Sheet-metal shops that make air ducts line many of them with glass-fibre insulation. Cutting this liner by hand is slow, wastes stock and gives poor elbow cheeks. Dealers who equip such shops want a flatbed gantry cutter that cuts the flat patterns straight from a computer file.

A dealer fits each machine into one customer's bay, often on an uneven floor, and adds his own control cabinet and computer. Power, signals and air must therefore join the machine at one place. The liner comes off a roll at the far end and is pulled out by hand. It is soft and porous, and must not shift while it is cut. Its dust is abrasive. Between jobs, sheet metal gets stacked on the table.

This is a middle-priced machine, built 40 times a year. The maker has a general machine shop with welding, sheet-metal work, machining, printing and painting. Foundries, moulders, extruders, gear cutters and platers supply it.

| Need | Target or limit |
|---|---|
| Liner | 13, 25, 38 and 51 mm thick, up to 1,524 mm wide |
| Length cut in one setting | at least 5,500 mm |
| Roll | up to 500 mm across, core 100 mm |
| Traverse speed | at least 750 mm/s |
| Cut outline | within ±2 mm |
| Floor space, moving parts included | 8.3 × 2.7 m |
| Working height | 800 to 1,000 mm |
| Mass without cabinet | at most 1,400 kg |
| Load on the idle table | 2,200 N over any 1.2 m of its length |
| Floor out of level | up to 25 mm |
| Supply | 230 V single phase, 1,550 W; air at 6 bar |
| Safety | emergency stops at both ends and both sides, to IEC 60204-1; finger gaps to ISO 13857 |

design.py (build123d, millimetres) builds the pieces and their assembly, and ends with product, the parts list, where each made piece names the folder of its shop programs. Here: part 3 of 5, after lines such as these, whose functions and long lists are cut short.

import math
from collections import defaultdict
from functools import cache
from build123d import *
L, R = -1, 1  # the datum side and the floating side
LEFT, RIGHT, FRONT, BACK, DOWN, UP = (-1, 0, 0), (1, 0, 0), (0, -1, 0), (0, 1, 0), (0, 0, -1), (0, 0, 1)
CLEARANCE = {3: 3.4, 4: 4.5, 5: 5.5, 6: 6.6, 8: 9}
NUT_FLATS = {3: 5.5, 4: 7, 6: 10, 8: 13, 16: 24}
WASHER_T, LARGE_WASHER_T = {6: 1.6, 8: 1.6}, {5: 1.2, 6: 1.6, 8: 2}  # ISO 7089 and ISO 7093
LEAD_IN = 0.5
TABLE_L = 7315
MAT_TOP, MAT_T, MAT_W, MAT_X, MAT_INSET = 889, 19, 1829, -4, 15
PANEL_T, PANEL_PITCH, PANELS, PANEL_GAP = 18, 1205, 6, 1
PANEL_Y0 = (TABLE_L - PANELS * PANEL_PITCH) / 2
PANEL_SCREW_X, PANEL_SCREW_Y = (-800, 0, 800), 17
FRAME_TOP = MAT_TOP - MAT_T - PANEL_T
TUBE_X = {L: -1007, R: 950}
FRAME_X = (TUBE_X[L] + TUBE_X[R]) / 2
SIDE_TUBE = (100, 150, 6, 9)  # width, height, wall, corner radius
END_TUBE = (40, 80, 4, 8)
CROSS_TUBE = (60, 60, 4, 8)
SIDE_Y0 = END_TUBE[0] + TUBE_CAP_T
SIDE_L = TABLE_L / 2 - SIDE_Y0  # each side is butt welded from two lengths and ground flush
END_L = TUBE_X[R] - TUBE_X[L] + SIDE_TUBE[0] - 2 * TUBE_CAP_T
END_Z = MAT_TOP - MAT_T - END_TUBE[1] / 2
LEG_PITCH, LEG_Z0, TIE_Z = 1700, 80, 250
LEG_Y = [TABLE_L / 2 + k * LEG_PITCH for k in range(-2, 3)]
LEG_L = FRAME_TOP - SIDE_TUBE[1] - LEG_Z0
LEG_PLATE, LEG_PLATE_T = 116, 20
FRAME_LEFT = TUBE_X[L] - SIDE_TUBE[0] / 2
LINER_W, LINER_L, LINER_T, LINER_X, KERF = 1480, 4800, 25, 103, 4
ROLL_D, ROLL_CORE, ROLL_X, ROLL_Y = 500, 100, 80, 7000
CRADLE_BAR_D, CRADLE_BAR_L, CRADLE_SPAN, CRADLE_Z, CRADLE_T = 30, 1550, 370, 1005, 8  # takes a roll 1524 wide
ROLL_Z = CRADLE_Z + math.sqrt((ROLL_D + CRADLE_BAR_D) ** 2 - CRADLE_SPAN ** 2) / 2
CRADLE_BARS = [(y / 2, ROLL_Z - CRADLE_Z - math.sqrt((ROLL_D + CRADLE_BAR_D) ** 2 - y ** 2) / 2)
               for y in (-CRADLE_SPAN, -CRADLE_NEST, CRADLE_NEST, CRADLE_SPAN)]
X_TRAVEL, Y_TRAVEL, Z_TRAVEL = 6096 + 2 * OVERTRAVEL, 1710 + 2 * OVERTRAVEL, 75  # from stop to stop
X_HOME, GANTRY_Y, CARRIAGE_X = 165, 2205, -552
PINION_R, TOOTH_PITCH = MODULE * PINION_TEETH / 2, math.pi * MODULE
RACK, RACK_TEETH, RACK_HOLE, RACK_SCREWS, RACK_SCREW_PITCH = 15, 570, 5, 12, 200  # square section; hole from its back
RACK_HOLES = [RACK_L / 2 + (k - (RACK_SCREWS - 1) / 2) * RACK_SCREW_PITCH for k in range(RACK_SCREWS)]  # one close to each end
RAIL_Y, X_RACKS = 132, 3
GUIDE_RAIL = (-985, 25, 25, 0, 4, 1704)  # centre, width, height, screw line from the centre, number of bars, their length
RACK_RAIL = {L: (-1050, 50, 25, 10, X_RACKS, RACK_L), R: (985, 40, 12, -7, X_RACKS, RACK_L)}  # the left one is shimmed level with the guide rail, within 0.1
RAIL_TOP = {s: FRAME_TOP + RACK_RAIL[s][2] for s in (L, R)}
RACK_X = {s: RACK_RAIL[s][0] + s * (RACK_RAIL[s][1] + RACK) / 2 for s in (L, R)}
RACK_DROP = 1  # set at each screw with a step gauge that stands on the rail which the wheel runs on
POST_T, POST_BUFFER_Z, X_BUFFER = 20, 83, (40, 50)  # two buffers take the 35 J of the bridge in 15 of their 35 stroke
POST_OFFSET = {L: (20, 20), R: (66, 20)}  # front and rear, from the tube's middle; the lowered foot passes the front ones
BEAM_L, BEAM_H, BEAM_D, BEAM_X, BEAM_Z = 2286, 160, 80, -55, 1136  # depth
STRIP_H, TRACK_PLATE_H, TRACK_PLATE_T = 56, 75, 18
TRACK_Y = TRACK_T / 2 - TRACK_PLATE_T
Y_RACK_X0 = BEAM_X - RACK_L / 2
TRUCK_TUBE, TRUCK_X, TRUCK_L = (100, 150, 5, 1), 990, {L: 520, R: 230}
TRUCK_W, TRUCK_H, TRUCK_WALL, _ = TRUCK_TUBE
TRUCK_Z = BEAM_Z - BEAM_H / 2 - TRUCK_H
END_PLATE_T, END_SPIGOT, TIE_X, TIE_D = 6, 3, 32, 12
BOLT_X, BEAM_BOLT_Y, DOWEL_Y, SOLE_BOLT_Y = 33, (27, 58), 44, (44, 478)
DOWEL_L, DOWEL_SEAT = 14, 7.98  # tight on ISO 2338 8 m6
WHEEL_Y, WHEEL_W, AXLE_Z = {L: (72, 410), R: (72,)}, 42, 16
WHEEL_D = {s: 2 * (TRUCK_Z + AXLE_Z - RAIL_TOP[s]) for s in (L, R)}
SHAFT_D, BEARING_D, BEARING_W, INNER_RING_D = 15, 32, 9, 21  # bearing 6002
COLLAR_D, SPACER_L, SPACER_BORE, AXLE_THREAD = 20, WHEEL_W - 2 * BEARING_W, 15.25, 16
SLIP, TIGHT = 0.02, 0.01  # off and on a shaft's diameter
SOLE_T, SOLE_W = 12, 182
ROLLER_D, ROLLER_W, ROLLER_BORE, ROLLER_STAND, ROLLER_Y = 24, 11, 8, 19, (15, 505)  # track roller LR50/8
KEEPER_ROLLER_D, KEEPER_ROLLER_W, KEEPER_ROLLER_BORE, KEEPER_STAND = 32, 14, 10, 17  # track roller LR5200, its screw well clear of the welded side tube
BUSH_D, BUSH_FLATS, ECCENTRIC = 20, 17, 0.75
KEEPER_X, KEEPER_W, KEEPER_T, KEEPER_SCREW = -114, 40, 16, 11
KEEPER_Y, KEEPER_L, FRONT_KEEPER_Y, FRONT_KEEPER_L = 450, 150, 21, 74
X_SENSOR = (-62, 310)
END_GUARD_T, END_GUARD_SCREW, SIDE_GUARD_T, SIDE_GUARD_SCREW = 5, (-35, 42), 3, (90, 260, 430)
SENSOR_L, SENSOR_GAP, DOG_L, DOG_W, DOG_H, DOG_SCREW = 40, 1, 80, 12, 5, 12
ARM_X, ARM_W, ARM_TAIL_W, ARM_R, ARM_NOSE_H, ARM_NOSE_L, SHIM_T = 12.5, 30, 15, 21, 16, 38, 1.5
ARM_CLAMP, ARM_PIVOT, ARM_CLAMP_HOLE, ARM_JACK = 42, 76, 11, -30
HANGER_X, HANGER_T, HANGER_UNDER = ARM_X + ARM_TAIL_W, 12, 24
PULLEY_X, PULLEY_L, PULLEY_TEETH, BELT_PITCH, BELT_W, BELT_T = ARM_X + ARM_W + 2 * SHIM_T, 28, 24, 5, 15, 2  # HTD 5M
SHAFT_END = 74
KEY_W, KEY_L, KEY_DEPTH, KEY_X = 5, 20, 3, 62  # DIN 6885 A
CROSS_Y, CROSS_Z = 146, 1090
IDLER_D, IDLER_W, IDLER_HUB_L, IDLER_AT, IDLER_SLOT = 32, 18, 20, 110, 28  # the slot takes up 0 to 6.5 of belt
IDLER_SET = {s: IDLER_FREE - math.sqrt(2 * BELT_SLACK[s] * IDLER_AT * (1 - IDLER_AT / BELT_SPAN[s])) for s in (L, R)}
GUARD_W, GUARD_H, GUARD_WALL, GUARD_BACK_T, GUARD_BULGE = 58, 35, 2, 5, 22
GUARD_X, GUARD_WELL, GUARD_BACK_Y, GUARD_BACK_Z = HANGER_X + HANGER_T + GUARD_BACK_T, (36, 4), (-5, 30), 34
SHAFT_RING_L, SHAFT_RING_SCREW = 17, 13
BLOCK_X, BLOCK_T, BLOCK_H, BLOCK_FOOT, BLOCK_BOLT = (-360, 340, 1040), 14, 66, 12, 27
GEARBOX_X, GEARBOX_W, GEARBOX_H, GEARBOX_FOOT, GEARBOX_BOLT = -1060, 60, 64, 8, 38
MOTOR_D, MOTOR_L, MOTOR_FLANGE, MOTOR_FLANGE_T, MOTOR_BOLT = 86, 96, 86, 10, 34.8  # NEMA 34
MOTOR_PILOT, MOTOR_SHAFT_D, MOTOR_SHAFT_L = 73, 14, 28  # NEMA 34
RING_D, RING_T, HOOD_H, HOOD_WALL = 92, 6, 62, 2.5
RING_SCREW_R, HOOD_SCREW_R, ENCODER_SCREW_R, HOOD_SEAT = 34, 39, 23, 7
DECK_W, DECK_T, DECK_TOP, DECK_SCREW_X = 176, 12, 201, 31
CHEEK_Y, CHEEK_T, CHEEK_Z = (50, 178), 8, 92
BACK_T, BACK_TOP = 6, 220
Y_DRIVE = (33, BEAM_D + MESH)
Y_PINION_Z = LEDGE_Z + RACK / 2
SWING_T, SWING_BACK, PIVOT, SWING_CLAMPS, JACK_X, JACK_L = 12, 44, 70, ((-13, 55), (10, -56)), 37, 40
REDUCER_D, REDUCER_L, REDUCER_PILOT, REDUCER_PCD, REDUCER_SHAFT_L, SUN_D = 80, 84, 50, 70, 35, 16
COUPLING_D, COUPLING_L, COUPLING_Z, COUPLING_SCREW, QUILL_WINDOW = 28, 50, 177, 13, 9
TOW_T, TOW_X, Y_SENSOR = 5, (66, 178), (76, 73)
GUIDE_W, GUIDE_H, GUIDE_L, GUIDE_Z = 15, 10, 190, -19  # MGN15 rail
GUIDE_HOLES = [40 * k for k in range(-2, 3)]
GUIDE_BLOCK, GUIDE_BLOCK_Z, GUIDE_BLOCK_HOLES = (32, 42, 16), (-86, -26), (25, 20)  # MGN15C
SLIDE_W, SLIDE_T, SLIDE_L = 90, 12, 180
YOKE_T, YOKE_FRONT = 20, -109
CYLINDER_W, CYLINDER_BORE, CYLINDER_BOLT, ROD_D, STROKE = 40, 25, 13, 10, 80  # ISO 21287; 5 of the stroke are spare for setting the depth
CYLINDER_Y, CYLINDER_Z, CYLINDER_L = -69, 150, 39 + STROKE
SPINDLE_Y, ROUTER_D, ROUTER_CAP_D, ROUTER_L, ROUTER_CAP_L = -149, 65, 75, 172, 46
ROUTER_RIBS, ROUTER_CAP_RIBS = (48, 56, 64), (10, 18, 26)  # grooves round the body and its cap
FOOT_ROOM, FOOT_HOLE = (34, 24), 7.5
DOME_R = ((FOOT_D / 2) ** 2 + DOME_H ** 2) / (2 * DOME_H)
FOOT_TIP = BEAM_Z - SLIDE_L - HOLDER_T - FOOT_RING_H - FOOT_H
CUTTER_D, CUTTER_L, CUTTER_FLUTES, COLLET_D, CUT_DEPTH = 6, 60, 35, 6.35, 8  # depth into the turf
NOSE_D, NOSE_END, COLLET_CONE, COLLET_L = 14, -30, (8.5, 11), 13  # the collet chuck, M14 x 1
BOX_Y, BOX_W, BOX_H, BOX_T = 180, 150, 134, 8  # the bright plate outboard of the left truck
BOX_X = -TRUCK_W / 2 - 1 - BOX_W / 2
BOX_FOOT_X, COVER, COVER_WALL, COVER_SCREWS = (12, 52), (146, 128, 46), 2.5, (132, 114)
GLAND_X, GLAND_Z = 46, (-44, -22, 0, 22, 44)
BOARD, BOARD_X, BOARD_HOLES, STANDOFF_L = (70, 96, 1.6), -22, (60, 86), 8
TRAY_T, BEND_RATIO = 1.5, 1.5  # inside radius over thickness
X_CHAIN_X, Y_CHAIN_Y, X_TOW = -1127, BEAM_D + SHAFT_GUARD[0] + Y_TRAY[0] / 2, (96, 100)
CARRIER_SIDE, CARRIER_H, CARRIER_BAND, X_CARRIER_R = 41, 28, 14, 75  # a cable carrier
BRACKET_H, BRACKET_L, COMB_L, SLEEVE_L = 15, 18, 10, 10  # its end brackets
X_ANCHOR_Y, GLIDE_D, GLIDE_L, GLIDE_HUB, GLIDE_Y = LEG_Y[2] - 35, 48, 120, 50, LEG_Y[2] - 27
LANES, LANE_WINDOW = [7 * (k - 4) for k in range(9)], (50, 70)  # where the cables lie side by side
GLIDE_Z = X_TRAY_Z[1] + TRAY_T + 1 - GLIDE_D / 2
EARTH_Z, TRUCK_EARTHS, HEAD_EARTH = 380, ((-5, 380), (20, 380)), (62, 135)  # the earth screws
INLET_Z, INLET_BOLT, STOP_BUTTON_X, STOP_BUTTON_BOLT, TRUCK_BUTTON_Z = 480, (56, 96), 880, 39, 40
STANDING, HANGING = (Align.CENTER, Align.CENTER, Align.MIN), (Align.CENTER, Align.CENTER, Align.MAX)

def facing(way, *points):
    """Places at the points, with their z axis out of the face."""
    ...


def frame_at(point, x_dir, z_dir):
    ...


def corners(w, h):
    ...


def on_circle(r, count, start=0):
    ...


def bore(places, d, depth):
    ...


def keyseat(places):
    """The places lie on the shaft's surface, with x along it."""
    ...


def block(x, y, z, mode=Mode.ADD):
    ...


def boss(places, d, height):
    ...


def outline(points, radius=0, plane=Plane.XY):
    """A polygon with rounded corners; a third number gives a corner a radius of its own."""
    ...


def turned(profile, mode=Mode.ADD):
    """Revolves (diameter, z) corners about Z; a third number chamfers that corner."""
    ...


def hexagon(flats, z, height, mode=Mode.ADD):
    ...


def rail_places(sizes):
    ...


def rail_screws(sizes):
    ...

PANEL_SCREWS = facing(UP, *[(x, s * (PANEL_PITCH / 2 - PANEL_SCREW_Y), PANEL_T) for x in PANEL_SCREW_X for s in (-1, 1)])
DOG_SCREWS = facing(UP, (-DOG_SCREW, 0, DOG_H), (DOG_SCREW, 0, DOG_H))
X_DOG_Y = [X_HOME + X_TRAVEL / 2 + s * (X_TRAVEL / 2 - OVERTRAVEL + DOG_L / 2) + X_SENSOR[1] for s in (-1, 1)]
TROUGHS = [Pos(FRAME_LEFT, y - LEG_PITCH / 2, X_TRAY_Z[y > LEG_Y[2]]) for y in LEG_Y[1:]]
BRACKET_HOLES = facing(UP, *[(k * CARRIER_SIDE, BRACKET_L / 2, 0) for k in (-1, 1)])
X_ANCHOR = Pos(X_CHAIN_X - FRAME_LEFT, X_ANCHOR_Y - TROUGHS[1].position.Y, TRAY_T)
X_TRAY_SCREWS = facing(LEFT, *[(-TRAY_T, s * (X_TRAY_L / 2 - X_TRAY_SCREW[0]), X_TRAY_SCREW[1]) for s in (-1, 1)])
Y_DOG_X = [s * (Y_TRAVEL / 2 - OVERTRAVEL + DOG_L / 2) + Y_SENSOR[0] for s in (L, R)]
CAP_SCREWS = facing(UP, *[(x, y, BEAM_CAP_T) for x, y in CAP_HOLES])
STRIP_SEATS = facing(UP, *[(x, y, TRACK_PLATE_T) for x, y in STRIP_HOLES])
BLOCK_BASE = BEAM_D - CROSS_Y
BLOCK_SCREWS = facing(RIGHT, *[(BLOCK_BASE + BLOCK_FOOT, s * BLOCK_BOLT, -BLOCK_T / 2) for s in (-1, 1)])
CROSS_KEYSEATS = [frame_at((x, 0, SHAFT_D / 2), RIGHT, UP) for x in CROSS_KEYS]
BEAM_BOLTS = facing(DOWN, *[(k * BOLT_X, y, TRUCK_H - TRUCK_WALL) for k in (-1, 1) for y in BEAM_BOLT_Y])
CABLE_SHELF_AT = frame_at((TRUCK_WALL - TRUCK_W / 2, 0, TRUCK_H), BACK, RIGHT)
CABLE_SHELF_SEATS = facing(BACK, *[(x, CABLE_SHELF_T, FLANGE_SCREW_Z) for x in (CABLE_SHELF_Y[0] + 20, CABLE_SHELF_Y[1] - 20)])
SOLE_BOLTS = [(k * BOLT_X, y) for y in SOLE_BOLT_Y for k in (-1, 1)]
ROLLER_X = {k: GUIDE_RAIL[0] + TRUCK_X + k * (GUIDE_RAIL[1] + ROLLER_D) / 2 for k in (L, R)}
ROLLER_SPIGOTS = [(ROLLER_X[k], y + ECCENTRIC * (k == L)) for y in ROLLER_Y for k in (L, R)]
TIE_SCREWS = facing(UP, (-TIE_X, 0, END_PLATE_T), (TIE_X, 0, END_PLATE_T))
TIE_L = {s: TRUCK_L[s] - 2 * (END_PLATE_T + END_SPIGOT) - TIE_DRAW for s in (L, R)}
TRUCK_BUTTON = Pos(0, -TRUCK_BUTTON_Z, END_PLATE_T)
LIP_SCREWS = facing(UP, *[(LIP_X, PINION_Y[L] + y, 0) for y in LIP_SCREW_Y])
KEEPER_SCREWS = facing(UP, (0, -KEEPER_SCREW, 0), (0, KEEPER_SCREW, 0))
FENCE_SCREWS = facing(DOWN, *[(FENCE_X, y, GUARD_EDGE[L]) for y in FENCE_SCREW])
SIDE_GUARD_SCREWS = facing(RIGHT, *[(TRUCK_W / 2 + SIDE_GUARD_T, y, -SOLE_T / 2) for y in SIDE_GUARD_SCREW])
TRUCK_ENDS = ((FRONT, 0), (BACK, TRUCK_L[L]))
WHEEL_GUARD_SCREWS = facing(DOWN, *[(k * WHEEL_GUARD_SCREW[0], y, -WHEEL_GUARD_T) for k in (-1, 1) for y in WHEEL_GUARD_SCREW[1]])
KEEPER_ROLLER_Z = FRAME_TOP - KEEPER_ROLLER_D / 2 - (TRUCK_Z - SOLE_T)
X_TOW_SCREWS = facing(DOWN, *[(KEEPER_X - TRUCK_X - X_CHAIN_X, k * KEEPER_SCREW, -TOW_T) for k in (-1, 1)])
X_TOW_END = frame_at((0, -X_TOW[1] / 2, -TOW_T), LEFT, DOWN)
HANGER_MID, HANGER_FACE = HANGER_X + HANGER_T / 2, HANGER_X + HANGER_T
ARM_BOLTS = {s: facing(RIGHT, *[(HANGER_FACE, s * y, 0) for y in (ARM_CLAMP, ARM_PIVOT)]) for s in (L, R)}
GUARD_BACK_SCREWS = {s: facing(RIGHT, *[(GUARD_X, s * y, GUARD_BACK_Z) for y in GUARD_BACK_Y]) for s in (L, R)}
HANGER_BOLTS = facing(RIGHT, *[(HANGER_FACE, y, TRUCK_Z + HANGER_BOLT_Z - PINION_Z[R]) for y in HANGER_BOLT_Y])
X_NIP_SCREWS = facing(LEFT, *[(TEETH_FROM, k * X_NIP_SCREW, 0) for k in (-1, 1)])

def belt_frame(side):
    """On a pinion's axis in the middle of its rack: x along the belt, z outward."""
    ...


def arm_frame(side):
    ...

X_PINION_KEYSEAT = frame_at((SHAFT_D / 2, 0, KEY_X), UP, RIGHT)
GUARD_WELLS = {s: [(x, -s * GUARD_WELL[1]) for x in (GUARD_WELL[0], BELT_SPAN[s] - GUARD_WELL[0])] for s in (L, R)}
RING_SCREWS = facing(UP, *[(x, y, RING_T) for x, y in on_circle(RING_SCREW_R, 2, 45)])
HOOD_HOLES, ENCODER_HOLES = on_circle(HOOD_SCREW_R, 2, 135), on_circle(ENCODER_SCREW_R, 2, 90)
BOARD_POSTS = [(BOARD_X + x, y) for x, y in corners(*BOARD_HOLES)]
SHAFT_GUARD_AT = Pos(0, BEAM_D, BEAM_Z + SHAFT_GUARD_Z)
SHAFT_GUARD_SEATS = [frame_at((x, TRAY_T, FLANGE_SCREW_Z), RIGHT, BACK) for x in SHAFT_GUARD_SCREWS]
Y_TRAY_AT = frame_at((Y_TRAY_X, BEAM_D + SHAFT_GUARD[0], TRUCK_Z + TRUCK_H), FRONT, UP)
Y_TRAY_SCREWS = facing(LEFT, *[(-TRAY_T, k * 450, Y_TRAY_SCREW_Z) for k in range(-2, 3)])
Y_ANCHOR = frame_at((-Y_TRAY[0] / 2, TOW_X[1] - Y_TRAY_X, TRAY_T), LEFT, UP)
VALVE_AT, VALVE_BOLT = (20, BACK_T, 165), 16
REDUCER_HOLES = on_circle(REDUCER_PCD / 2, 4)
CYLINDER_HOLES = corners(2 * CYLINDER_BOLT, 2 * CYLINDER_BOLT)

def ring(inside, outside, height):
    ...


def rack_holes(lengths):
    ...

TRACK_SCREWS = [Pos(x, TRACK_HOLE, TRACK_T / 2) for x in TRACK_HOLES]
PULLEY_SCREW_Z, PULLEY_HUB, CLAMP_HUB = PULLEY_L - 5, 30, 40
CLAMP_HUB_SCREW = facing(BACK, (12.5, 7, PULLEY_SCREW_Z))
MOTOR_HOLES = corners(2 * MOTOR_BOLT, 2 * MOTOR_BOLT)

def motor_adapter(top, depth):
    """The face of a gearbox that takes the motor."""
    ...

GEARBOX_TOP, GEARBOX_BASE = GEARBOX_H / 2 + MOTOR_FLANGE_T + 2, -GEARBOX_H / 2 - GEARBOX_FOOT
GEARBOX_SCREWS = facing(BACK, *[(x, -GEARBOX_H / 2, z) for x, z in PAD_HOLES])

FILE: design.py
def make_planetary_gearbox():
    """Origin on its output face."""
    with BuildPart() as p:
        turned([(0, -3), (REDUCER_PILOT - SLIP, -3, LEAD_IN), (REDUCER_PILOT - SLIP, 0), (REDUCER_D, 0), (REDUCER_D, REDUCER_L), (0, REDUCER_L)])
        motor_adapter(REDUCER_L, MOTOR_SHAFT_L + 1)
        turned([(0, -3), (20.06, -3), (20.06, 29.95), (56, 29.95), (56, 55.05), (0, 55.05)], Mode.SUBTRACT)
        bore(facing(DOWN, *[(x, y, 0) for x, y in REDUCER_HOLES]), 5, 13)
    return p.part


REDUCER_KEYSEAT = frame_at((MOTOR_SHAFT_D / 2, 0, COUPLING_Z + COUPLING_SCREW - DECK_TOP - SWING_T), UP, RIGHT)


def make_planet_carrier():
    d = MOTOR_SHAFT_D - SLIP
    with BuildPart() as p:
        turned([(0, -REDUCER_SHAFT_L), (d, -REDUCER_SHAFT_L, LEAD_IN), (d, -5), (20, -5), (20, 30), (54, 30), (54, 55),
                (SUN_D + 0.4, 55), (SUN_D + 0.4, 40), (0, 40)])
        keyseat([REDUCER_KEYSEAT])
    return p.part


def make_sun_shaft():
    with BuildPart() as p:
        turned([(0, -15), (SUN_D, -15), (SUN_D, -0.8), (22, -0.8), (22, 24), (MOTOR_SHAFT_D, 24), (MOTOR_SHAFT_D, 0), (0, 0)])
    return p.part


def guide_section(play):
    w, h = GUIDE_W / 2 + play, GUIDE_H + 10 * play
    side = [(w, 0), (w, 6), (w - 1.2, 7.2), (w, 8.4), (w, h)]
    return outline(side + [(-x, z) for x, z in reversed(side)], 0, Plane.XZ)


GUIDE_SCREWS = facing(UP, *[(0, y, GUIDE_H - 4.5) for y in GUIDE_HOLES])


def make_z_rail():
    with BuildPart() as p:
        extrude(guide_section(0), GUIDE_L / 2, both=True)
        bore(GUIDE_SCREWS, 3.5, GUIDE_H)
        bore(facing(UP, *[(0, y, GUIDE_H) for y in GUIDE_HOLES]), 6.2, 4.5)
    return p.part


@cache
def make_z_block():
    w, length, h = GUIDE_BLOCK
    with BuildPart() as p:
        block((-w / 2, w / 2), (-length / 2, length / 2), (4, h))
        extrude(guide_section(0.03), length, both=True, mode=Mode.SUBTRACT)
        bore(facing(UP, *[(x, y, h) for x, y in corners(*GUIDE_BLOCK_HOLES)]), 3, 4)
    return p.part


CYLINDER_PORTS = (8, CYLINDER_L - 8)


def make_cylinder():
    """With its two flow-control unions on the right and the reed switch on the left."""
    w = CYLINDER_W / 2
    with BuildPart() as p:
        with BuildSketch():
            RectangleRounded(CYLINDER_W, CYLINDER_W, 6)
        extrude(amount=CYLINDER_L)
        boss(facing(RIGHT, *[(w, 0, z) for z in CYLINDER_PORTS]), 10, 18)
        boss(facing(UP, (w + 12, 0, CYLINDER_PORTS[1])), 9, 14)
        block((-w - 5, -w), (-3, 3), (CYLINDER_L - 26, CYLINDER_L - 2))
        block((-3, 3), (-w, 3 - w), (0, CYLINDER_L), Mode.SUBTRACT)
        turned([(0, 0), (ROD_D + 0.06, 0), (ROD_D + 0.06, 7), (CYLINDER_BORE, 7), (CYLINDER_BORE, CYLINDER_L - 3),
                (0, CYLINDER_L - 3)], Mode.SUBTRACT)
        bore(facing(DOWN, *[(x, y, 0) for x, y in CYLINDER_HOLES]), 5, 13)
    return p.part


def make_piston_rod():
    """Origin where its shoulder seats on the yoke."""
    top, piston = CYLINDER_Z + CYLINDER_L - 3 - Z_TRAVEL - YOKE_T, CYLINDER_BORE - 0.06
    with BuildPart() as p:
        turned([(0, -16), (8, -16), (8, 0), (ROD_D, 0), (ROD_D, top - 9), (piston, top - 9), (piston, top), (0, top)])
    return p.part


ROUTER_LEAD = (-ROUTER_CAP_D / 2 - 12, 0, ROUTER_L - 18)


def armature_profile(play):
    return [(0, -14), (12 + play, -14), (12 + play, 20 - play), (36 + 10 * play, 20 - play), (36 + 10 * play, 110 + play),
            (8 + play, 110 + play), (8 + play, 135 + play), (0, 135 + play)]


def make_router():
    neck = ROUTER_L - ROUTER_CAP_L
    with BuildPart() as p:
        turned([(0, -12), (32, -12, 1), (32, 0), (ROUTER_D, 0, 1), (ROUTER_D, neck - 6), (ROUTER_CAP_D - 3, neck),
                (ROUTER_CAP_D, ROUTER_L), (0, ROUTER_L)])
        fillet(p.edges().sort_by(Axis.Z)[-1], 8)
        for d, z in [(ROUTER_D, z) for z in ROUTER_RIBS] + [(ROUTER_CAP_D - 2, neck + z) for z in ROUTER_CAP_RIBS]:
            turned([(d - 2, z), (d + 4, z), (d + 4, z + 2), (d - 2, z + 2)], Mode.SUBTRACT)
        boss(facing(RIGHT, ROUTER_LEAD), 13, 16)
        bore(facing(LEFT, *[Vector(ROUTER_LEAD) + (0, *core) for core in on_circle(1.8, 3)]), 2.4, 6)
        with Locations((0, 0, ROUTER_L)):  # cooling slots
            with PolarLocations(19, 12):
                Box(14, 3, 6, mode=Mode.SUBTRACT)
        turned(armature_profile(0.06), Mode.SUBTRACT)
    return p.part


COLLET_FLOOR = MAT_TOP - CUT_DEPTH + CUTTER_L - (BEAM_Z - SLIDE_L)


def make_router_spindle():
    with BuildPart() as p:
        turned(armature_profile(0))
        boss(facing(UP, (0, 0, NOSE_END)), NOSE_D, 16)
        turned([(0, NOSE_END), (COLLET_CONE[1], NOSE_END), (COLLET_CONE[0], NOSE_END + COLLET_L), (COLLET_CONE[0], COLLET_FLOOR + 1),
                (0, COLLET_FLOOR + 1)], Mode.SUBTRACT)
    return p.part


def make_collet():
    with BuildPart() as p:
        turned([(COLLET_D, -2), (COLLET_CONE[1], -2), (COLLET_CONE[1], 0), (COLLET_CONE[0], COLLET_L), (COLLET_D, COLLET_L)])
        block((0, NOSE_D), (-0.3, 0.3), (-2, COLLET_L), Mode.SUBTRACT)
    return p.part


def make_collet_nut():
    with BuildPart() as p:
        hexagon(17, -4, 14)
        turned([(0, -4), (8, -4), (8, -2), (NOSE_D, -2), (NOSE_D, 10), (0, 10)], Mode.SUBTRACT)
    return p.part


def make_cutter():
    """A pointed burr; origin at the end of its shank."""
    with BuildPart() as p:
        turned([(0, -CUTTER_L), (0.4, -CUTTER_L), (CUTTER_D, CUTTER_D / 2 - CUTTER_L), (CUTTER_D, CUTTER_FLUTES + 1 - CUTTER_L),
                (COLLET_D, CUTTER_FLUTES + 2 - CUTTER_L), (COLLET_D, 0), (0, 0)])
        bore(facing(DOWN, *[(x, y, -CUTTER_L) for x, y in on_circle(CUTTER_D / 2, 6)]), 1.8, CUTTER_FLUTES)
    return p.part


VALVE_T = 24


def make_valve():
    """Spool, coil, regulator and pilot check in one block."""
    with BuildPart() as p:
        block((-30, 30), (-18, 18), (0, VALVE_T))
        block((-62, -30), (-11, 11), (1, VALVE_T - 1))
        boss(facing(BACK, (0, 18, VALVE_T / 2)), 20, 26)
        boss(facing(FRONT, (-10, -18, VALVE_T / 2), (10, -18, VALVE_T / 2)) + facing(RIGHT, (30, 0, VALVE_T / 2)), 11, 12)
        bore(facing(UP, (-VALVE_BOLT, 0, VALVE_T), (VALVE_BOLT, 0, VALVE_T)), CLEARANCE[4], VALVE_T)
    return p.part


@cache
def make_limit_sensor():
    with BuildPart() as p:
        Cylinder(4, SENSOR_L, align=STANDING)
    return p.part


@cache
def make_gland():
    with BuildPart() as p:
        turned([(0, -8), (12, -8), (12, 5.5), (16.7, 5.5), (16.7, 17), (12, 22), (0, 22)])
        hexagon(15, 0, 3.5)
        Hole(3.25)
    return p.part


@cache
def make_standoff():
    with BuildPart() as p:
        hexagon(NUT_FLATS[3], 0, STANDOFF_L)
        Cylinder(1.5, 6, align=HANGING)
        bore(facing(UP, (0, 0, STANDOFF_L)), 3, 6)
    return p.part


@cache
def make_carrier_bracket():
    """The carrier leaves toward -Y; each cable is tied to a tooth of the comb."""
    inner, outer = CARRIER_SIDE - CARRIER_BAND / 2, CARRIER_SIDE + CARRIER_BAND / 2
    with BuildPart() as p:
        block((-outer, outer), (0, BRACKET_L), (0, CARRIER_H))
        block((-inner, inner), (0, BRACKET_L), (9, CARRIER_H), Mode.SUBTRACT)
        for x in LANES:
            block((x - 2, x + 2), (BRACKET_L, BRACKET_L + COMB_L), (6, 9))
        for d, depth in ((CLEARANCE[4], CARRIER_H), (9, CARRIER_H - BRACKET_H)):
            bore([Pos(0, 0, CARRIER_H) * at for at in BRACKET_HOLES], d, depth)
    return p.part


LUG_END = (18, 0, 2.5)


@cache
def make_earth_lug():
    with BuildPart() as p:
        add(ring(5.3, 10, 1))
        block((4, 10), (-2, 2), (0, 1))
        block((8, LUG_END[0]), (-2.5, 2.5), (0, 5))
    return p.part


INLET_SCREWS = facing(UP, *[(x, y, 5) for x, y in corners(*INLET_BOLT)])
STOP_BUTTON_SCREWS = facing(UP, (-STOP_BUTTON_BOLT, 0, 5), (STOP_BUTTON_BOLT, 0, 5))


def make_inlet():
    """The keyed socket that the cabinet's cable and air line plug into."""
    with BuildPart() as p:
        with BuildSketch():
            RectangleRounded(INLET_BOLT[0] + 14, INLET_BOLT[1] + 14, 5)
        extrude(amount=5)
        with BuildSketch():
            RectangleRounded(70, 80, 6)
        extrude(amount=92)
        block((-28, 28), (-33, 33), (80, 92), Mode.SUBTRACT)
        block((-3, 3), (28, 33), (80, 92))
        with Locations((0, 0, 80)):
            with GridLocations(14, 0, 3, 1):
                Box(12, 48, 8, align=STANDING)
        bore(INLET_SCREWS, CLEARANCE[5], 5)
    return p.part


@cache
def make_stop_button():
    with BuildPart() as p:
        with BuildSketch():
            SlotCenterToCenter(2 * STOP_BUTTON_BOLT, 16)
        extrude(amount=5)
        with BuildSketch():
            RectangleRounded(64, 64, 6)
        extrude(amount=50)
        turned([(0, 50), (24, 50), (24, 66), (40, 66), (40, 78, 4), (0, 78)])
        bore(STOP_BUTTON_SCREWS, CLEARANCE[4], 5)
    return p.part


TOOL_XY = (CARRIAGE_X, GANTRY_Y + SPINDLE_Y)


def make_turf_mat():
    """Top at z = 0."""
    with BuildPart() as p:
        block((MAT_X - MAT_W / 2, MAT_X + MAT_W / 2), (MAT_INSET, TABLE_L - MAT_INSET), (-MAT_T, 0))
        bore(facing(UP, (*TOOL_XY, 0)), FOOT_HOLE, CUT_DEPTH + 1)  # the blades part round the cutter wherever it goes
    return p.part


def make_liner():
    """The sheet in work, with two strips, two panels and two elbow cheeks cut, and the hollow under the foot."""
    with BuildSketch() as elbow:
        with BuildLine():
            ThreePointArc((-172, 700), (-84, 490), (-119, 278))
            Line((-119, 278), (191, 73))
            Line((191, 73), (430, 450))
            ThreePointArc((430, 450), (490, 745), (279, 1134))
            Line((279, 1134), (-172, 700))
        make_face()
    with BuildSketch() as nested_elbow:
        with BuildLine():
            ThreePointArc((15, 900), (-177, 1305), (22, 1764))
            Line((22, 1764), (290, 1560))
            ThreePointArc((290, 1560), (237, 1377), (300, 1175))
            Line((300, 1175), (15, 900))
        make_face()
    strips = [outline([(x, 80), (x + 150, 80), (x + 150, 1805), (x, 1805)]) for x in (-568, -370)]
    panels = [outline([(x, y), (x + 650, y), (x + 650, y + 650), (x, y + 650)]) for x, y in ((CARRIAGE_X - KERF / 2, 1915), (150, 1720))]
    with BuildPart() as p:
        block((LINER_X - LINER_W / 2, LINER_X + LINER_W / 2), (MAT_INSET, MAT_INSET + LINER_L), (0, LINER_T))
        with BuildSketch(Plane.XY.offset(LINER_T)):
            for shape in (elbow.sketch, nested_elbow.sketch, *strips, *panels):
                add(shape)
                add(Face(shape.wire().offset_2d(-KERF)), mode=Mode.SUBTRACT)
        extrude(amount=3 - LINER_T, mode=Mode.SUBTRACT)
        with Locations((*TOOL_XY, FOOT_TIP - MAT_TOP + DOME_R)):  # the hollow travels with the foot
            Sphere(DOME_R + 0.1, mode=Mode.SUBTRACT)
        bore(facing(DOWN, (*TOOL_XY, 0)), FOOT_HOLE, LINER_T)
    return p.part


# ======================================================================== where each copy goes, in the order of assembly

AT = defaultdict(list)  # piece: the places of its copies
BODIES = defaultdict(list)
JOINS, JOINTS, COUPLES = [], [], []

GANTRY = Pos(0, GANTRY_Y, 0)
BEAM = GANTRY * Pos(0, 0, BEAM_Z)
HEAD = BEAM * Pos(CARRIAGE_X, 0, 0)
TRUCK = {s: GANTRY * Pos(s * TRUCK_X, 0, TRUCK_Z) for s in (L, R)}
ARM = {s: GANTRY * arm_frame(s) for s in (L, R)}
CROSS = GANTRY * Pos(0, CROSS_Y, CROSS_Z)
BOX = TRUCK[L] * frame_at((BOX_X, BOX_Y + BOX_T, BOX_H / 2), RIGHT, BACK)
X_MOTOR = CROSS * frame_at((GEARBOX_X, 0, GEARBOX_TOP), BACK, UP)
SWING = HEAD * Pos(*Y_DRIVE, DECK_TOP)
Y_MOTOR = SWING * Pos(0, 0, SWING_T + REDUCER_L)
SPINDLE = HEAD * Pos(0, SPINDLE_Y, -SLIDE_L)
CYLINDER = HEAD * Pos(0, CYLINDER_Y, CYLINDER_Z)
VALVE = HEAD * Pos(0, CHEEK_Y[1], 0) * frame_at(VALVE_AT, RIGHT, BACK)
INLET = frame_at((FRAME_LEFT, LEG_Y[2], INLET_Z), FRONT, LEFT)
EARTHS = [frame_at((FRAME_LEFT, LEG_Y[2], EARTH_Z), UP, LEFT), *[TRUCK[L] * frame_at((x, y, TRUCK_H), FRONT, UP) for x, y in TRUCK_EARTHS],
          HEAD * frame_at((HEAD_EARTH[0], CHEEK_Y[1] + BACK_T, HEAD_EARTH[1]), RIGHT, BACK)]
ENDS = ((FRONT, 0), (BACK, TABLE_L))
X_RANGE = [X_HOME - GANTRY_Y, X_HOME + X_TRAVEL - GANTRY_Y]
Y_RANGE = [-Y_TRAVEL / 2 - CARRIAGE_X, Y_TRAVEL / 2 - CARRIAGE_X]


def axis_of(at, sign=1):
    return [round(sign * v, 6) for v in Plane(at).z_dir]


def lifted(at, z):
    return at * Pos(0, 0, z)


def last(piece):
    return f"{piece}-{len(AT[piece])}"


def place(piece, body, *places):
    names = [f"{piece}-{len(AT[piece]) + k + 1}" for k in range(len(places))]
    AT[piece] += places
    BODIES[body] += names
    return names


def join(how, first, *others):
    """Joins the newest copies of these pieces."""
    JOINS.extend([last(first), last(other), how] for other in others)


def spins(body, on, at, **words):
    JOINTS.append({"name": body, "type": "hinge", "on": on, "moves": body, "at": list(at.position), "axis": axis_of(at), **words})


def rolls(body, at, slide, travel, contact, radius, between, **words):
    """A wheel or pinion that a slide turns; contact is the way from its axis to what it runs on."""
    sense = -Vector(axis_of(at)).cross(Vector(contact)).dot(Vector(travel))
    COUPLES.append({"follows": body, "drive": slide, "ratio": sense * math.degrees(1 / radius), "between": between, **words})


def in_mesh(point, axis, along, toward, station):
    """A pinion's place, turned so that a tooth stands in the gap nearest to that station of the rack."""
    turn = (round(station / TOOTH_PITCH) * TOOTH_PITCH - station) / PINION_R
    return frame_at(point, Vector(toward) * math.cos(turn) + Vector(along) * math.sin(turn), axis)


class Stage:
    """A run of assembly steps, on the machine or on a bench beside it."""

    def __init__(self, name, body):
        self.name, self.body, self.steps = name, body, []

    def step(self, names, way=None, travel=60, **words):
        self.steps.append({"put": list(names), **({"from": list(way), "travel": travel} if way else {}), **words})
        return names

    def put(self, piece, places, way=None, travel=60, body=None, **words):
        places = places if isinstance(places, list) else [places]
        return self.step(place(piece, body or self.body, *places), way, travel, **words)

    def push(self, piece, at, travel=30, sign=1, body=None):
        """Puts a copy on along its own axis."""
        return self.put(piece, at, axis_of(at, sign), travel, body)

    def screw(self, piece, on, holes, sunk=0, body=None):
        places = [lifted(on * hole, -sunk) for hole in holes]
        return self.put(piece, places, axis_of(places[0]), int(piece.rpartition("x")[2]) + sunk + 2, body)

    def unit(self, parts, way=None, travel=60, **words):
        """Puts the fixed and the moving parts of a bought unit on together."""
        return self.step([place(*part)[0] for part in parts], way, travel, **words)

    def bearing(self, at, outer, inner, sign=1, travel=30):
        self.unit([("Bearing outer ring", outer, at), ("Bearing inner ring", inner, at)], axis_of(at, sign), travel)

    def mount(self, bench, way, travel):
        self.steps.append({"group": bench.name, "steps": bench.steps})
        self.step(["@" + bench.name], way, travel)


HERE = [Location()]
RAILS = {"Left rack rail": (RACK_RAIL[L], "M6x35"), "Right rail": (RACK_RAIL[R], "M6x20")}

def weld_frame(s):
    tubes = {L: ("Left front tube", "Left rear tube"), R: ("Right front tube", "Right rear tube")}
    cross_z, inset = FRAME_TOP - CROSS_TUBE[1] / 2, PANEL_Y0 + 2 * PANEL_SCREW_Y

    def lay_side(side):
        for half, piece in enumerate(tubes[side]):
            s.put(piece, Pos(TUBE_X[side], SIDE_Y0 + half * SIDE_L, FRAME_TOP), RIGHT if s.steps else None, 150)
        join("weld", *tubes[side])

    lay_side(L)
    for k in range(2 * PANELS + 1):
        y = min(max(PANEL_Y0 + k * PANEL_PITCH / 2, inset), TABLE_L - inset)
        name, = s.put("Cross tie" if k % 2 else "Deck bearer", Pos(FRAME_X, y, cross_z), UP, 100)
        JOINS.extend([name, tubes[side][y > TABLE_L / 2] + "-1", "weld"] for side in (L, R))
    lay_side(R)
    for half, (way, y) in enumerate(ENDS):
        caps = []
        for side in (L, R):
            caps += s.push("Side cap", frame_at((TUBE_X[side], y - way[1] * SIDE_Y0, FRAME_TOP - SIDE_TUBE[1] / 2), RIGHT, way))
            join("weld", "Side cap", tubes[side][half])
        middle = Pos(FRAME_X, y - way[1] * END_TUBE[0] / 2, END_Z)
        s.put("End tube", middle * Rot(180 * half, 0, 0), way)
        JOINS.extend([last("End tube"), cap, "weld"] for cap in caps)
        for side in (L, R):
            s.push("End cap", middle * frame_at((side * END_L / 2, 0, 0), BACK, (side, 0, 0)))
            join("weld", "End cap", "End tube")
    legs = defaultdict(list)
    for y in LEG_Y:
        for side in (L, R):
            leg = "Leg" if side == R or y > LEG_Y[2] else "Inlet leg" if y == LEG_Y[2] else "Trough leg"
            legs[side] += s.put(leg, frame_at((TUBE_X[side], y, LEG_Z0 + LEG_L / 2), UP, (side, 0, 0)), DOWN, 40)
            join("weld", leg, tubes[side][y > TABLE_L / 2])
            s.put("Leg plate", Pos(TUBE_X[side], y, LEG_Z0 - LEG_PLATE_T), DOWN, 40)
            join("weld", "Leg plate", leg)
            if y > LEG_Y[0]:
                s.put("Stretcher", frame_at((TUBE_X[side], y - LEG_PITCH / 2, TIE_Z), BACK, UP), (side, 0, 0), 120)
                JOINS.extend([last("Stretcher"), name, "weld"] for name in legs[side][-2:])
        s.put("Cross tie", Pos(FRAME_X, y, TIE_Z), BACK, 120)
        JOINS.extend([last("Cross tie"), legs[side][-1], "weld"] for side in (L, R))
    for side in (L, R):
        front, rear = X_HOME - X_BUFFER[1], X_HOME + X_TRAVEL + TRUCK_L[side] + X_BUFFER[1] + POST_T
        for half, y in enumerate((front, rear)):
            s.put("Stop post", frame_at((TUBE_X[side] + POST_OFFSET[side][half], y, FRAME_TOP), RIGHT, FRONT), UP)
            join("weld", "Stop post", tubes[side][half])
        s.put("Cradle arm", frame_at((ROLL_X + side * (CRADLE_BAR_L + CRADLE_T) / 2 - CRADLE_T / 2, ROLL_Y, CRADLE_Z), BACK, RIGHT), UP, 120)
        join("weld", "Cradle arm", "End tube")


def fit_earth(s, at):
    """On a spot that is masked when the piece is painted."""
    s.push("Earth lug", at)
    s.screw("Button screw M5x6", lifted(at, 1), HERE)


def fit_bracket(s, at, screw, nuts=False):
    s.push("Carrier bracket", at)
    s.screw(screw, lifted(at, BRACKET_H), BRACKET_HOLES)
    if nuts:
        s.put("Nut M4", [lifted(at, -TRAY_T) * hole * Rot(180, 0, 0) for hole in BRACKET_HOLES], DOWN, 10)


def fit_stop_button(s, at):
    s.push("Stop button", at)
    s.screw("Button screw M4x14", at, STOP_BUTTON_SCREWS)


def fit_table(s):
    for at in list(AT["Leg plate"]):
        foot = Stage(f"foot {len(AT['Levelling foot']) + 1}", "frame")
        foot.put("Levelling foot", Pos(at.position.X, at.position.Y, 0))
        foot.put("Nut M16", at * Rot(180, 0, 0), UP, 90)
        s.mount(foot, DOWN, 70)
    for k, at in enumerate(rail_places(GUIDE_RAIL)):
        if k:
            s.push("Dowel", at * facing(BACK, (0, -DOWEL_L / 2, GUIDE_RAIL[2] / 2))[0])
            join("press", "Dowel", "Guide rail")
        s.put("Guide rail", at, path=[[0, DOWEL_L, 0], [90, 0, 0], [0, 0, 150]])
        s.screw("Cap screw M6x25", at, rail_screws(GUIDE_RAIL), sunk=6.5)
    for piece, (sizes, screw) in RAILS.items():
        for at in rail_places(sizes):
            s.put(piece, at, UP if sizes[0] < 0 else RIGHT)
            s.screw("Countersunk screw " + screw, at, rail_screws(sizes))
    for side in (L, R):
        at = frame_at((RACK_X[side], RAIL_Y, RAIL_TOP[side] - RACK_DROP), BACK, LEFT)
        s.put("X rack", at, (side, 0, 0))
        s.screw("Button screw M5x25", at, facing((0, 0, -side), *[(x, RACK_HOLE, -side * RACK / 2) for x in rack_holes(X_RACKS)]))
    for k, post in enumerate(AT["Stop post"]):
        s.push("X buffer", post * (Pos(0, POST_BUFFER_Z, POST_T) if k % 2 else Pos(0, POST_BUFFER_Z, 0) * Rot(180, 0, 0)))
    for at in TROUGHS:
        s.put("Cable trough", at, LEFT)
        s.screw("Button screw M5x8", at, X_TRAY_SCREWS)
    fit_bracket(s, TROUGHS[1] * X_ANCHOR, "Cap screw M4x20", nuts=True)
    at, = facing(LEFT, (FRAME_LEFT, GLIDE_Y, GLIDE_Z))
    s.push("Glide bar", at)
    s.screw("Cap screw M8x60", lifted(at, GLIDE_HUB), HERE)
    s.push("Inlet", INLET)
    s.screw("Button screw M5x10", INLET, INLET_SCREWS)
    fit_earth(s, EARTHS[0])
    for way, y in ENDS:
        fit_stop_button(s, frame_at((-STOP_BUTTON_X, y, END_Z), RIGHT, way))
    panels = s.put("Deck panel", [Pos(MAT_X, PANEL_Y0 + (PANELS - 0.5) * PANEL_PITCH, FRAME_TOP)], path=[[0, 0, 5], [0, -700, 0], [0, 0, 200]])
    panels += s.put("Deck panel", [Pos(MAT_X, PANEL_Y0 + (k + 0.5) * PANEL_PITCH, FRAME_TOP) for k in range(PANELS - 1)], UP, 200)
    for at in AT["Deck panel"]:
        s.screw("Countersunk screw M4x25", at, PANEL_SCREWS)
    s.put("Turf mat", Pos(0, 0, MAT_TOP), path=[[0, 0, 5], [0, -700, 0], [0, 0, 200]])
    JOINS.extend(["Turf mat-1", panel, "rests"] for panel in panels)
    s.put("Liner", Pos(0, 0, MAT_TOP), UP, 200)
    join("rests", "Liner", "Turf mat")


def fit_cradle(s):
    """The roll lies on four free rollers, and unwinds in place down to its core."""
    for k, (y, z) in enumerate(CRADLE_BARS):
        name, (at,) = f"cradle roller {k + 1}", facing(RIGHT, (ROLL_X, ROLL_Y + y, CRADLE_Z + z))
        s.unit([("Cradle axle", "frame", at), ("Cradle bar", name, at)], UP, 120)
        for end in (-1, 1):
            s.screw("Button screw M8x20", at, facing((0, 0, end), (0, 0, end * (CRADLE_BAR_L / 2 + CRADLE_T))))
        spins(name, "frame", at)
    at, = facing(RIGHT, (ROLL_X - LINER_W / 2, ROLL_Y, ROLL_Z))
    s.put("Liner roll", at, UP, 200, "liner roll")
    JOINTS.append({"name": "roll change", "type": "slide", "on": "frame", "moves": "liner roll", "at": [ROLL_X, ROLL_Y, ROLL_Z], "axis": UP,
                   "range": [0, 200], "loose": True})


def fit_servo(s, at, rotor, sleeve):
    """Motor, encoder and hood, the same on both axes."""
    s.unit([("Servo stator", s.body, at), ("Servo rotor", rotor, at)], UP)
    join("clamp", sleeve, "Servo rotor")
    s.screw("Cap screw M5x20", at, facing(UP, *[(x, y, MOTOR_FLANGE_T) for x, y in MOTOR_HOLES]))
    s.push("Encoder ring", lifted(at, MOTOR_L))
    s.screw("Cap screw M4x12", lifted(at, MOTOR_L), RING_SCREWS)
    top = lifted(at, MOTOR_L + RING_T)
    s.unit([("Encoder", s.body, top), ("Code wheel", rotor, top)], UP)
    join("clamp", "Code wheel", "Servo rotor")
    s.screw("Cap screw M3x8", top, facing(UP, *[(x, y, 2.5) for x, y in ENCODER_HOLES]))
    s.push("Encoder hood", top)
    s.screw("Cap screw M3x12", top, facing(UP, *[(x, y, HOOD_SEAT) for x, y in HOOD_HOLES]))
    spins(rotor, s.body, at)


def fit_key(s, seat_at, body, shaft):
    s.push("Key", seat_at, 8, body=body)
    join("press", "Key", shaft)


def fit_belt(s, side, shaft, pinion):
    """The idler sets the tension, and moves neither the mesh nor the pinion along its rack."""
    at, out = GANTRY * belt_frame(side), (side, 0, 0)
    rim, hand = lifted(at, GUARD_X), "Left" if side == L else "Right"
    upper_pulley, belt_name = ("Pulley", "Belt") if side == L else ("Clamp pulley", "Long belt")
    s.push(f"{hand} guard back", rim, 40)
    s.screw("Countersunk screw M5x16", ARM[side], GUARD_BACK_SCREWS[side])
    upper, lower = CROSS * frame_at((RACK_X[side] + side * PULLEY_X, 0, 0), UP, out), lifted(shaft, PULLEY_X)
    bench = Stage(f"{hand.lower()} belt", "gantry")
    pulleys = bench.unit([(upper_pulley, "cross shaft", upper), ("Pulley", pinion, lower)])
    bench.put(belt_name, lifted(at, PULLEY_X + 1.5), in_place="wound")  # endless, and looped over the loose pulleys
    s.mount(bench, out, 40)
    on_key = facing(RIGHT, (SHAFT_D / 2 + KEY_W - KEY_DEPTH + 5, 0, PULLEY_SCREW_Z))
    s.screw("Set screw M4x5", lower, on_key, body=pinion)
    idler, hub = f"{hand.lower()} idler", rim * Pos(IDLER_AT, side * IDLER_SET[side])
    s.unit([("Idler hub", "gantry", hub), ("Idler", idler, lifted(hub, (IDLER_HUB_L - IDLER_W) / 2))], out, 30)
    s.push("Washer M8", lifted(hub, IDLER_HUB_L))
    s.put("Nut M8", lifted(hub, -GUARD_BACK_T) * Rot(180, 0, 0), FRONT)
    s.screw("Button screw M8x35", lifted(hub, IDLER_HUB_L + WASHER_T[8]), HERE)
    if side == L:
        s.screw("Set screw M4x5", upper, on_key, body="cross shaft")
        COUPLES.append({"follows": "cross shaft", "drive": pinion, "between": pulleys, "belt": last(belt_name)})
    else:
        s.screw("Cap screw M5x20", upper, CLAMP_HUB_SCREW, body="cross shaft")
        join("clamp", "Clamp pulley", "Cross shaft")
        COUPLES.append({"follows": pinion, "drive": "cross shaft", "between": pulleys[::-1], "belt": last(belt_name)})
    s.push(f"{hand} belt guard", rim, 90)
    s.screw("Cap screw M3x10", rim, [Pos(x, y, HOOD_SEAT) for x, y in GUARD_WELLS[side]])
    spins(idler, "gantry", hub)
    COUPLES.append({"follows": idler, "drive": pinion, "between": [last("Idler"), pulleys[1]], "belt": last(belt_name), "crossed": True})


def build_beam(s):
    middle = BEAM * Pos(BEAM_X, 0, 0)
    face = middle * frame_at((0, 0, 0), RIGHT, FRONT)
    s.put("Beam", middle)
    s.push("Track plate", face)
    s.screw("Cap screw M6x20", face, STRIP_SEATS, sunk=6.5)
    for k in (1, -1):
        at = middle * frame_at((0, TRACK_Y, k * STRIP_H / 2), (k, 0, 0), FRONT)
        s.push("V track", at)
        s.screw("Button screw M4x14", at, TRACK_SCREWS)
    at = BEAM * Pos(Y_RACK_X0, BEAM_D, Y_PINION_Z)
    s.put("Y rack", at, BACK)
    s.screw("Button screw M5x25", at, facing(UP, *[(x, RACK_HOLE, RACK / 2) for x in RACK_HOLES]))
    for side in (L, R):
        at = middle * frame_at((side * BEAM_L / 2, BEAM_D / 2, 0), BACK, (side, 0, 0))
        s.push("Beam cap", at)
        s.screw("Button screw M5x16", at, CAP_SCREWS)
    bench = Stage("cross shaft", "gantry")  # blocks and gearbox are threaded on first, and the shaft lines them up on the beam
    bench.put("Cross shaft", CROSS, body="cross shaft")
    blocks = [CROSS * frame_at((x + k * BLOCK_T / 2, 0, 0), BACK, (k, 0, 0)) for x, k in zip(BLOCK_X, (1, 1, -1))]  # shoulders both ways
    for k, at in enumerate(blocks):
        ring_at, housed = lifted(at, -BEARING_W), Stage(f"bearing block {k + 1}", "gantry")
        housed.put("Bearing block", at)
        housed.unit([("Shaft bearing", "gantry", ring_at), ("Shaft bearing inner ring", "cross shaft", ring_at)], axis_of(at), 30)
        join("press", "Shaft bearing", "Bearing block")
        bench.mount(housed, RIGHT, 1500)
    at = CROSS * Pos(GEARBOX_X, 0, 0)
    fit_key(bench, CROSS * CROSS_KEYSEATS[1], "cross shaft", "Cross shaft")
    bench.unit([("Angle gearbox", "gantry", at), ("Angle gearbox output", "cross shaft", at * frame_at((-GEARBOX_W / 2, 0, 0), UP, RIGHT)),
                ("Angle gearbox input", "X rotor", lifted(X_MOTOR, -MOTOR_SHAFT_L))], LEFT, 200)
    bench.put("Gearbox pad", at * frame_at((0, BLOCK_BASE, 0), RIGHT, BACK), FRONT)
    fit_key(bench, CROSS * CROSS_KEYSEATS[0], "cross shaft", "Cross shaft")
    s.mount(bench, BACK, 60)
    s.screw("Cap screw M6x45", at, GEARBOX_SCREWS)
    for at in blocks:
        s.screw("Cap screw M6x20", at, BLOCK_SCREWS)
        s.screw("Set screw M4x5", lifted(at, -BEARING_W), facing(RIGHT, ((SHAFT_D - SLIP) / 2 + 5, 0, SHAFT_RING_SCREW)), body="cross shaft")
    spins("cross shaft", "gantry", CROSS * facing(RIGHT, (0, 0, 0))[0])
    fit_servo(s, X_MOTOR, "X rotor", "Angle gearbox input")


def fit_roller(s, name, piece, bush_name, at, stand, width):
    """The screw that keeps a roller on its bush is tightened for good on the bench."""
    bench, wheel_at = Stage(name, s.body), lifted(at, stand)
    bench.put(bush_name, at)
    bench.unit([(piece + " inner ring", s.body, wheel_at), (piece, name, wheel_at)], axis_of(at), 20)
    bench.push("Large washer M5", lifted(wheel_at, width))
    bench.screw("Button screw M5x10", lifted(wheel_at, width + LARGE_WASHER_T[5]), HERE)
    s.mount(bench, axis_of(at), 30)
    spins(name, s.body, wheel_at)


def lock_bush(s, at, plate, offset):
    """A hexagon head, which a spanner reaches from the side with the roller on its track."""
    face = at * Pos(offset, 0, -plate) * Rot(180, 0, 0)
    s.push("Large washer M6", face)
    s.screw("Hexagon screw M6x12", lifted(face, LARGE_WASHER_T[6]), HERE)


def build_truck(s, side):
    at, hand = TRUCK[side], "Left" if side == L else "Right"
    dowels = s.put("Dowel", [at * Pos(k * BOLT_X, DOWEL_Y, TRUCK_H - TRUCK_WALL) for k in (-1, 1)], DOWN, 20)
    JOINS.extend([name, "Beam-1", "press"] for name in dowels)
    s.put(f"{hand} truck", at, DOWN)
    s.screw("Cap screw M6x16", at, BEAM_BOLTS)
    for y in WHEEL_Y[side]:
        name = f"wheel {len(AT['Axle']) + 1}"
        hub = at * facing((-side, 0, 0), (0, y, AXLE_Z))[0]
        bench = Stage(name, name)
        bench.put(f"{hand} wheel", hub)
        bench.bearing(lifted(hub, -WHEEL_W / 2), name, "gantry", -1)
        join("press", "Bearing outer ring", f"{hand} wheel")
        bench.push("Spacer", lifted(hub, -SPACER_L / 2), 40, body="gantry")
        bench.bearing(lifted(hub, SPACER_L / 2), name, "gantry")
        join("press", "Bearing outer ring", f"{hand} wheel")
        s.put("Spacer", lifted(hub, -WHEEL_W / 2 - SPACER_L), path=[[-side * (WHEEL_W + SPACER_L) / 2, 0, 0], [0, 0, -60]])
        s.mount(bench, DOWN, 100)
        s.push("Axle", hub, 110)
        outside = lifted(hub, -TRUCK_W / 2) * Rot(180, 0, 0)
        s.push("Large washer M8", outside)
        s.screw("Button screw M8x16", lifted(outside, LARGE_WASHER_T[8]), HERE)
        spins(name, "gantry", hub)
        rolls(name, hub, "X", BACK, DOWN, WHEEL_D[side] / 2, [last(f"{hand} wheel"), rail_at("Guide rail" if side == L else "Right rail", y)], friction=True, planet=True)
    if side == L:
        s.put("Sole", at, DOWN)
        s.screw("Cap screw M8x25", at, facing(DOWN, *[(x, y, -SOLE_T) for x, y in SOLE_BOLTS]))
        for x, y in SOLE_BOLTS:
            s.put("Nut M8", at * Pos(x, y, TRUCK_WALL), path=[[0, 0, 15], [0, -60 if y == SOLE_BOLT_Y[0] else 60, 0]])
        for y in ROLLER_Y:
            for k in (L, R):
                name, stud = f"side roller {len(AT['Roller']) + 1}", at * frame_at((ROLLER_X[k], y, -SOLE_T), BACK, DOWN)
                fit_roller(s, name, "Roller", "Roller eccentric" if k == L else "Roller bush", stud, ROLLER_STAND, ROLLER_W)
                rolls(name, stud, "X", BACK, (-k, 0, 0), ROLLER_D / 2, [last("Roller"), rail_at("Guide rail", y)], friction=True, planet=True)
        for x, y in ROLLER_SPIGOTS:
            s.put("Hexagon screw M6x16", at * Pos(x, y, TRUCK_WALL), path=[[0, 0, 18], [0, math.copysign(40, y - TRUCK_L[L] / 2), 0]])
        s.put("Fence bar", at, DOWN)
        s.screw("Countersunk screw M4x25", at, FENCE_SCREWS)
        s.put("Side guard", at, RIGHT)
        s.screw("Button screw M4x8", at, SIDE_GUARD_SCREWS)
        s.put("Lip", ARM[L], DOWN)
        s.put("Washer M6", [at * hole for hole in LIP_SCREWS], UP, 15)
        s.screw("Cap screw M6x25", lifted(at, WASHER_T[6]), LIP_SCREWS)
    else:
        s.put("Hanger", ARM[R], RIGHT)
        s.screw("Countersunk screw M8x25", ARM[R], HANGER_BOLTS)
        s.put("Nut M8", [lifted(ARM[R] * hole, -HANGER_T - TRUCK_WALL) * Rot(180, 0, 0) for hole in HANGER_BOLTS], LEFT, 12)
        s.put("Wheel guard", at, DOWN)
        s.screw("Button screw M4x8", at, WHEEL_GUARD_SCREWS)


def close_truck(s, side):
    """Once the side rollers are set on the rail, and locked through the open ends."""
    at, hand = TRUCK[side], "Left" if side == L else "Right"
    front, rear = (at * frame_at((0, y, TRUCK_H / 2), RIGHT, way) for way, y in ((FRONT, END_PLATE_T), (BACK, TRUCK_L[side] - END_PLATE_T)))
    bench = Stage(f"{hand.lower()} rear plate", "gantry")
    bench.put("Rear truck plate", rear)
    bench.put("Long tie bar" if side == L else "Short tie bar", [rear * Pos(k * TIE_X, 0, -END_SPIGOT - TIE_L[side] / 2) for k in (-1, 1)], FRONT)
    bench.screw("Black button screw M5x20", rear, TIE_SCREWS)
    fit_stop_button(bench, rear * TRUCK_BUTTON)
    s.mount(bench, BACK, TRUCK_L[side])
    s.push("Truck plate", front)
    s.screw("Black button screw M5x20", front, TIE_SCREWS)
    if side == L:
        for way, y in TRUCK_ENDS:
            s.put("End guard", at * Pos(0, y + way[1] * END_GUARD_T / 2, 0), way)
            s.screw("Button screw M4x14", at, facing(way, *[(x, y + way[1] * END_GUARD_T, -SOLE_T / 2) for x in END_GUARD_SCREW]))


def rail_at(piece, y):
    """The length of that rail which lies at a station of the trucks."""
    return f"{piece}-{sum(at.position.Y < GANTRY_Y + y for at in AT[piece])}"


def build_board_box():
    s = Stage("board box", "gantry")
    s.put("Board plate", BOX)
    s.put("Gland", [BOX * at for at in facing(DOWN, *[(GLAND_X, y, -BOX_T) for y in GLAND_Z])], FRONT, 20)
    s.put("Standoff", [BOX * Pos(x, y, 0) for x, y in BOARD_POSTS], BACK, 20)
    s.push("Interface board", BOX * Pos(BOARD_X, 0, STANDOFF_L))
    s.screw("Cap screw M3x6", BOX, facing(UP, *[(x, y, STANDOFF_L + BOARD[2]) for x, y in BOARD_POSTS]))
    s.push("Board cover", BOX)
    s.screw("Cap screw M3x12", BOX, facing(UP, *[(x, y, HOOD_SEAT) for x, y in corners(*COVER_SCREWS)]))
    return s


def fit_keeper(s, piece, y):
    at, name = TRUCK[L] * Pos(KEEPER_X, y, -SOLE_T), piece.lower() + " roller"
    bench, stud = Stage(piece.lower(), "gantry"), at * frame_at((KEEPER_T / 2, 0, KEEPER_ROLLER_Z), BACK, RIGHT)
    bench.put(piece, at)
    fit_roller(bench, name, "Keeper roller", "Keeper eccentric", stud, KEEPER_STAND, KEEPER_ROLLER_W)
    s.mount(bench, LEFT, 100)
    s.screw("Cap screw M8x25", lifted(at, SOLE_T), KEEPER_SCREWS)
    lock_bush(s, stud, KEEPER_T, ECCENTRIC)
    rolls(name, stud, "X", BACK, UP, KEEPER_ROLLER_D / 2, [last("Keeper roller"), rail_at("Left rack rail", y)], friction=True, planet=True)


def engage_bridge(s):
    """With the bridge on its rails: what reaches under them."""
    for side in (L, R):
        close_truck(s, side)
    fit_keeper(s, "Front keeper", FRONT_KEEPER_Y)
    fit_keeper(s, "Keeper", KEEPER_Y)
    tow = GANTRY * Pos(X_CHAIN_X, KEEPER_Y, TRUCK_Z - SOLE_T - KEEPER_L)
    s.put("X tow plate", tow, DOWN)
    s.screw("Button screw M5x16", tow, X_TOW_SCREWS)
    fit_bracket(s, tow * X_TOW_END, "Cap screw M4x20")
    for k, (side, name) in enumerate(((L, "left pinion"), (R, "right pinion"))):
        arm, out = ARM[side], (side, 0, 0)
        shaft = in_mesh(arm.position, out, BACK, UP, arm.position.Y - RAIL_Y)
        spindle = Stage(name + " shaft", name)
        spindle.put("X pinion", shaft)
        spindle.bearing(lifted(shaft, ARM_X), "gantry", name, travel=SHAFT_END)  # by its inner ring, with the toothed end on the anvil
        join("press", "Bearing inner ring", "X pinion")
        bench = Stage(name + " arm", "gantry")
        bench.put("Pinion arm", arm * Rot(180 * k, 0, 0))
        bench.mount(spindle, (-side, 0, 0), 80)  # a tube over the teeth presses the outer ring home
        join("press", "Bearing outer ring", "Pinion arm")
        bench.bearing(lifted(shaft, ARM_X + ARM_W - BEARING_W), "gantry", name)  # by both rings, with pinion and arm on a stepped anvil
        join("press", "Bearing outer ring", "Pinion arm")
        join("press", "Bearing inner ring", "X pinion")
        for n in range(2):
            bench.push("Shim ring", lifted(shaft, ARM_X + ARM_W + n * SHIM_T), 40, body=name)
        fit_key(bench, shaft * X_PINION_KEYSEAT, name, "X pinion")
        bench.put("X nip guard", arm, (-side, 0, 0), 30)
        bench.screw("Cap screw M4x25", arm, X_NIP_SCREWS, sunk=4.5)
        s.mount(bench, DOWN, 60)
        s.put("Washer M8", [arm * at for at in ARM_BOLTS[side]], out, 15)
        s.screw("Cap screw M8x25", arm * Pos(WASHER_T[8], 0, 0), ARM_BOLTS[side])
        jack, = facing(DOWN, (HANGER_MID, side * ARM_JACK, 0))
        s.screw(f"Set screw M6x{JACK_L}", arm, [lifted(jack, JACK_L - HANGER_UNDER)])
        s.push("Nut M6", arm * lifted(jack, ARM_NOSE_H / 2))
        spins(name, "gantry", shaft)
        rolls(name, shaft, "X", BACK, UP, PINION_R, [last("X pinion"), f"X rack-{k + 1}"])
        fit_belt(s, side, shaft, name)
    COUPLES.append({"follows": "X rotor", "drive": "cross shaft", "ratio": 5, "between": ["Angle gearbox input-1", "Angle gearbox output-1"], "unit": True})
    at, tray = GANTRY * SHAFT_GUARD_AT, GANTRY * Y_TRAY_AT
    bench = Stage("shaft guard", "gantry")
    bench.put("Shaft guard", at)
    bench.put("Carrier tray", tray, BACK)
    bench.screw("Button screw M4x8", tray, Y_TRAY_SCREWS)
    bench.put("Nut M4", [lifted(tray * hole, -2 * TRAY_T) * Rot(180, 0, 0) for hole in Y_TRAY_SCREWS], FRONT, 10)
    fit_bracket(bench, tray * Y_ANCHOR, "Cap screw M4x20", nuts=True)
    s.mount(bench, BACK, 150)
    s.screw("Button screw M5x10", at, SHAFT_GUARD_SEATS)
    s.put("Cable shelf", TRUCK[L] * CABLE_SHELF_AT, UP)
    s.screw("Button screw M5x8", TRUCK[L] * CABLE_SHELF_AT, CABLE_SHELF_SEATS)
    for at in EARTHS[1:3]:
        fit_earth(s, at)
    s.push("Limit sensor", TRUCK[L] * Pos(*X_SENSOR, RAIL_TOP[L] + DOG_H + SENSOR_GAP - TRUCK_Z))
    s.push("Thin nut M8x1", TRUCK[L] * Pos(*X_SENSOR, 0))
    dogs = [("frame", frame_at((X_SENSOR[0] - TRUCK_X, y, RAIL_TOP[L]), BACK, UP)) for y in X_DOG_Y]
    for body, at in dogs + [("gantry", BEAM * Pos(x, Y_SENSOR[1], BEAM_H / 2)) for x in Y_DOG_X]:
        s.push("Limit dog", at, body=body)
        s.screw("Countersunk screw M4x12", at, DOG_SCREWS, body=body)
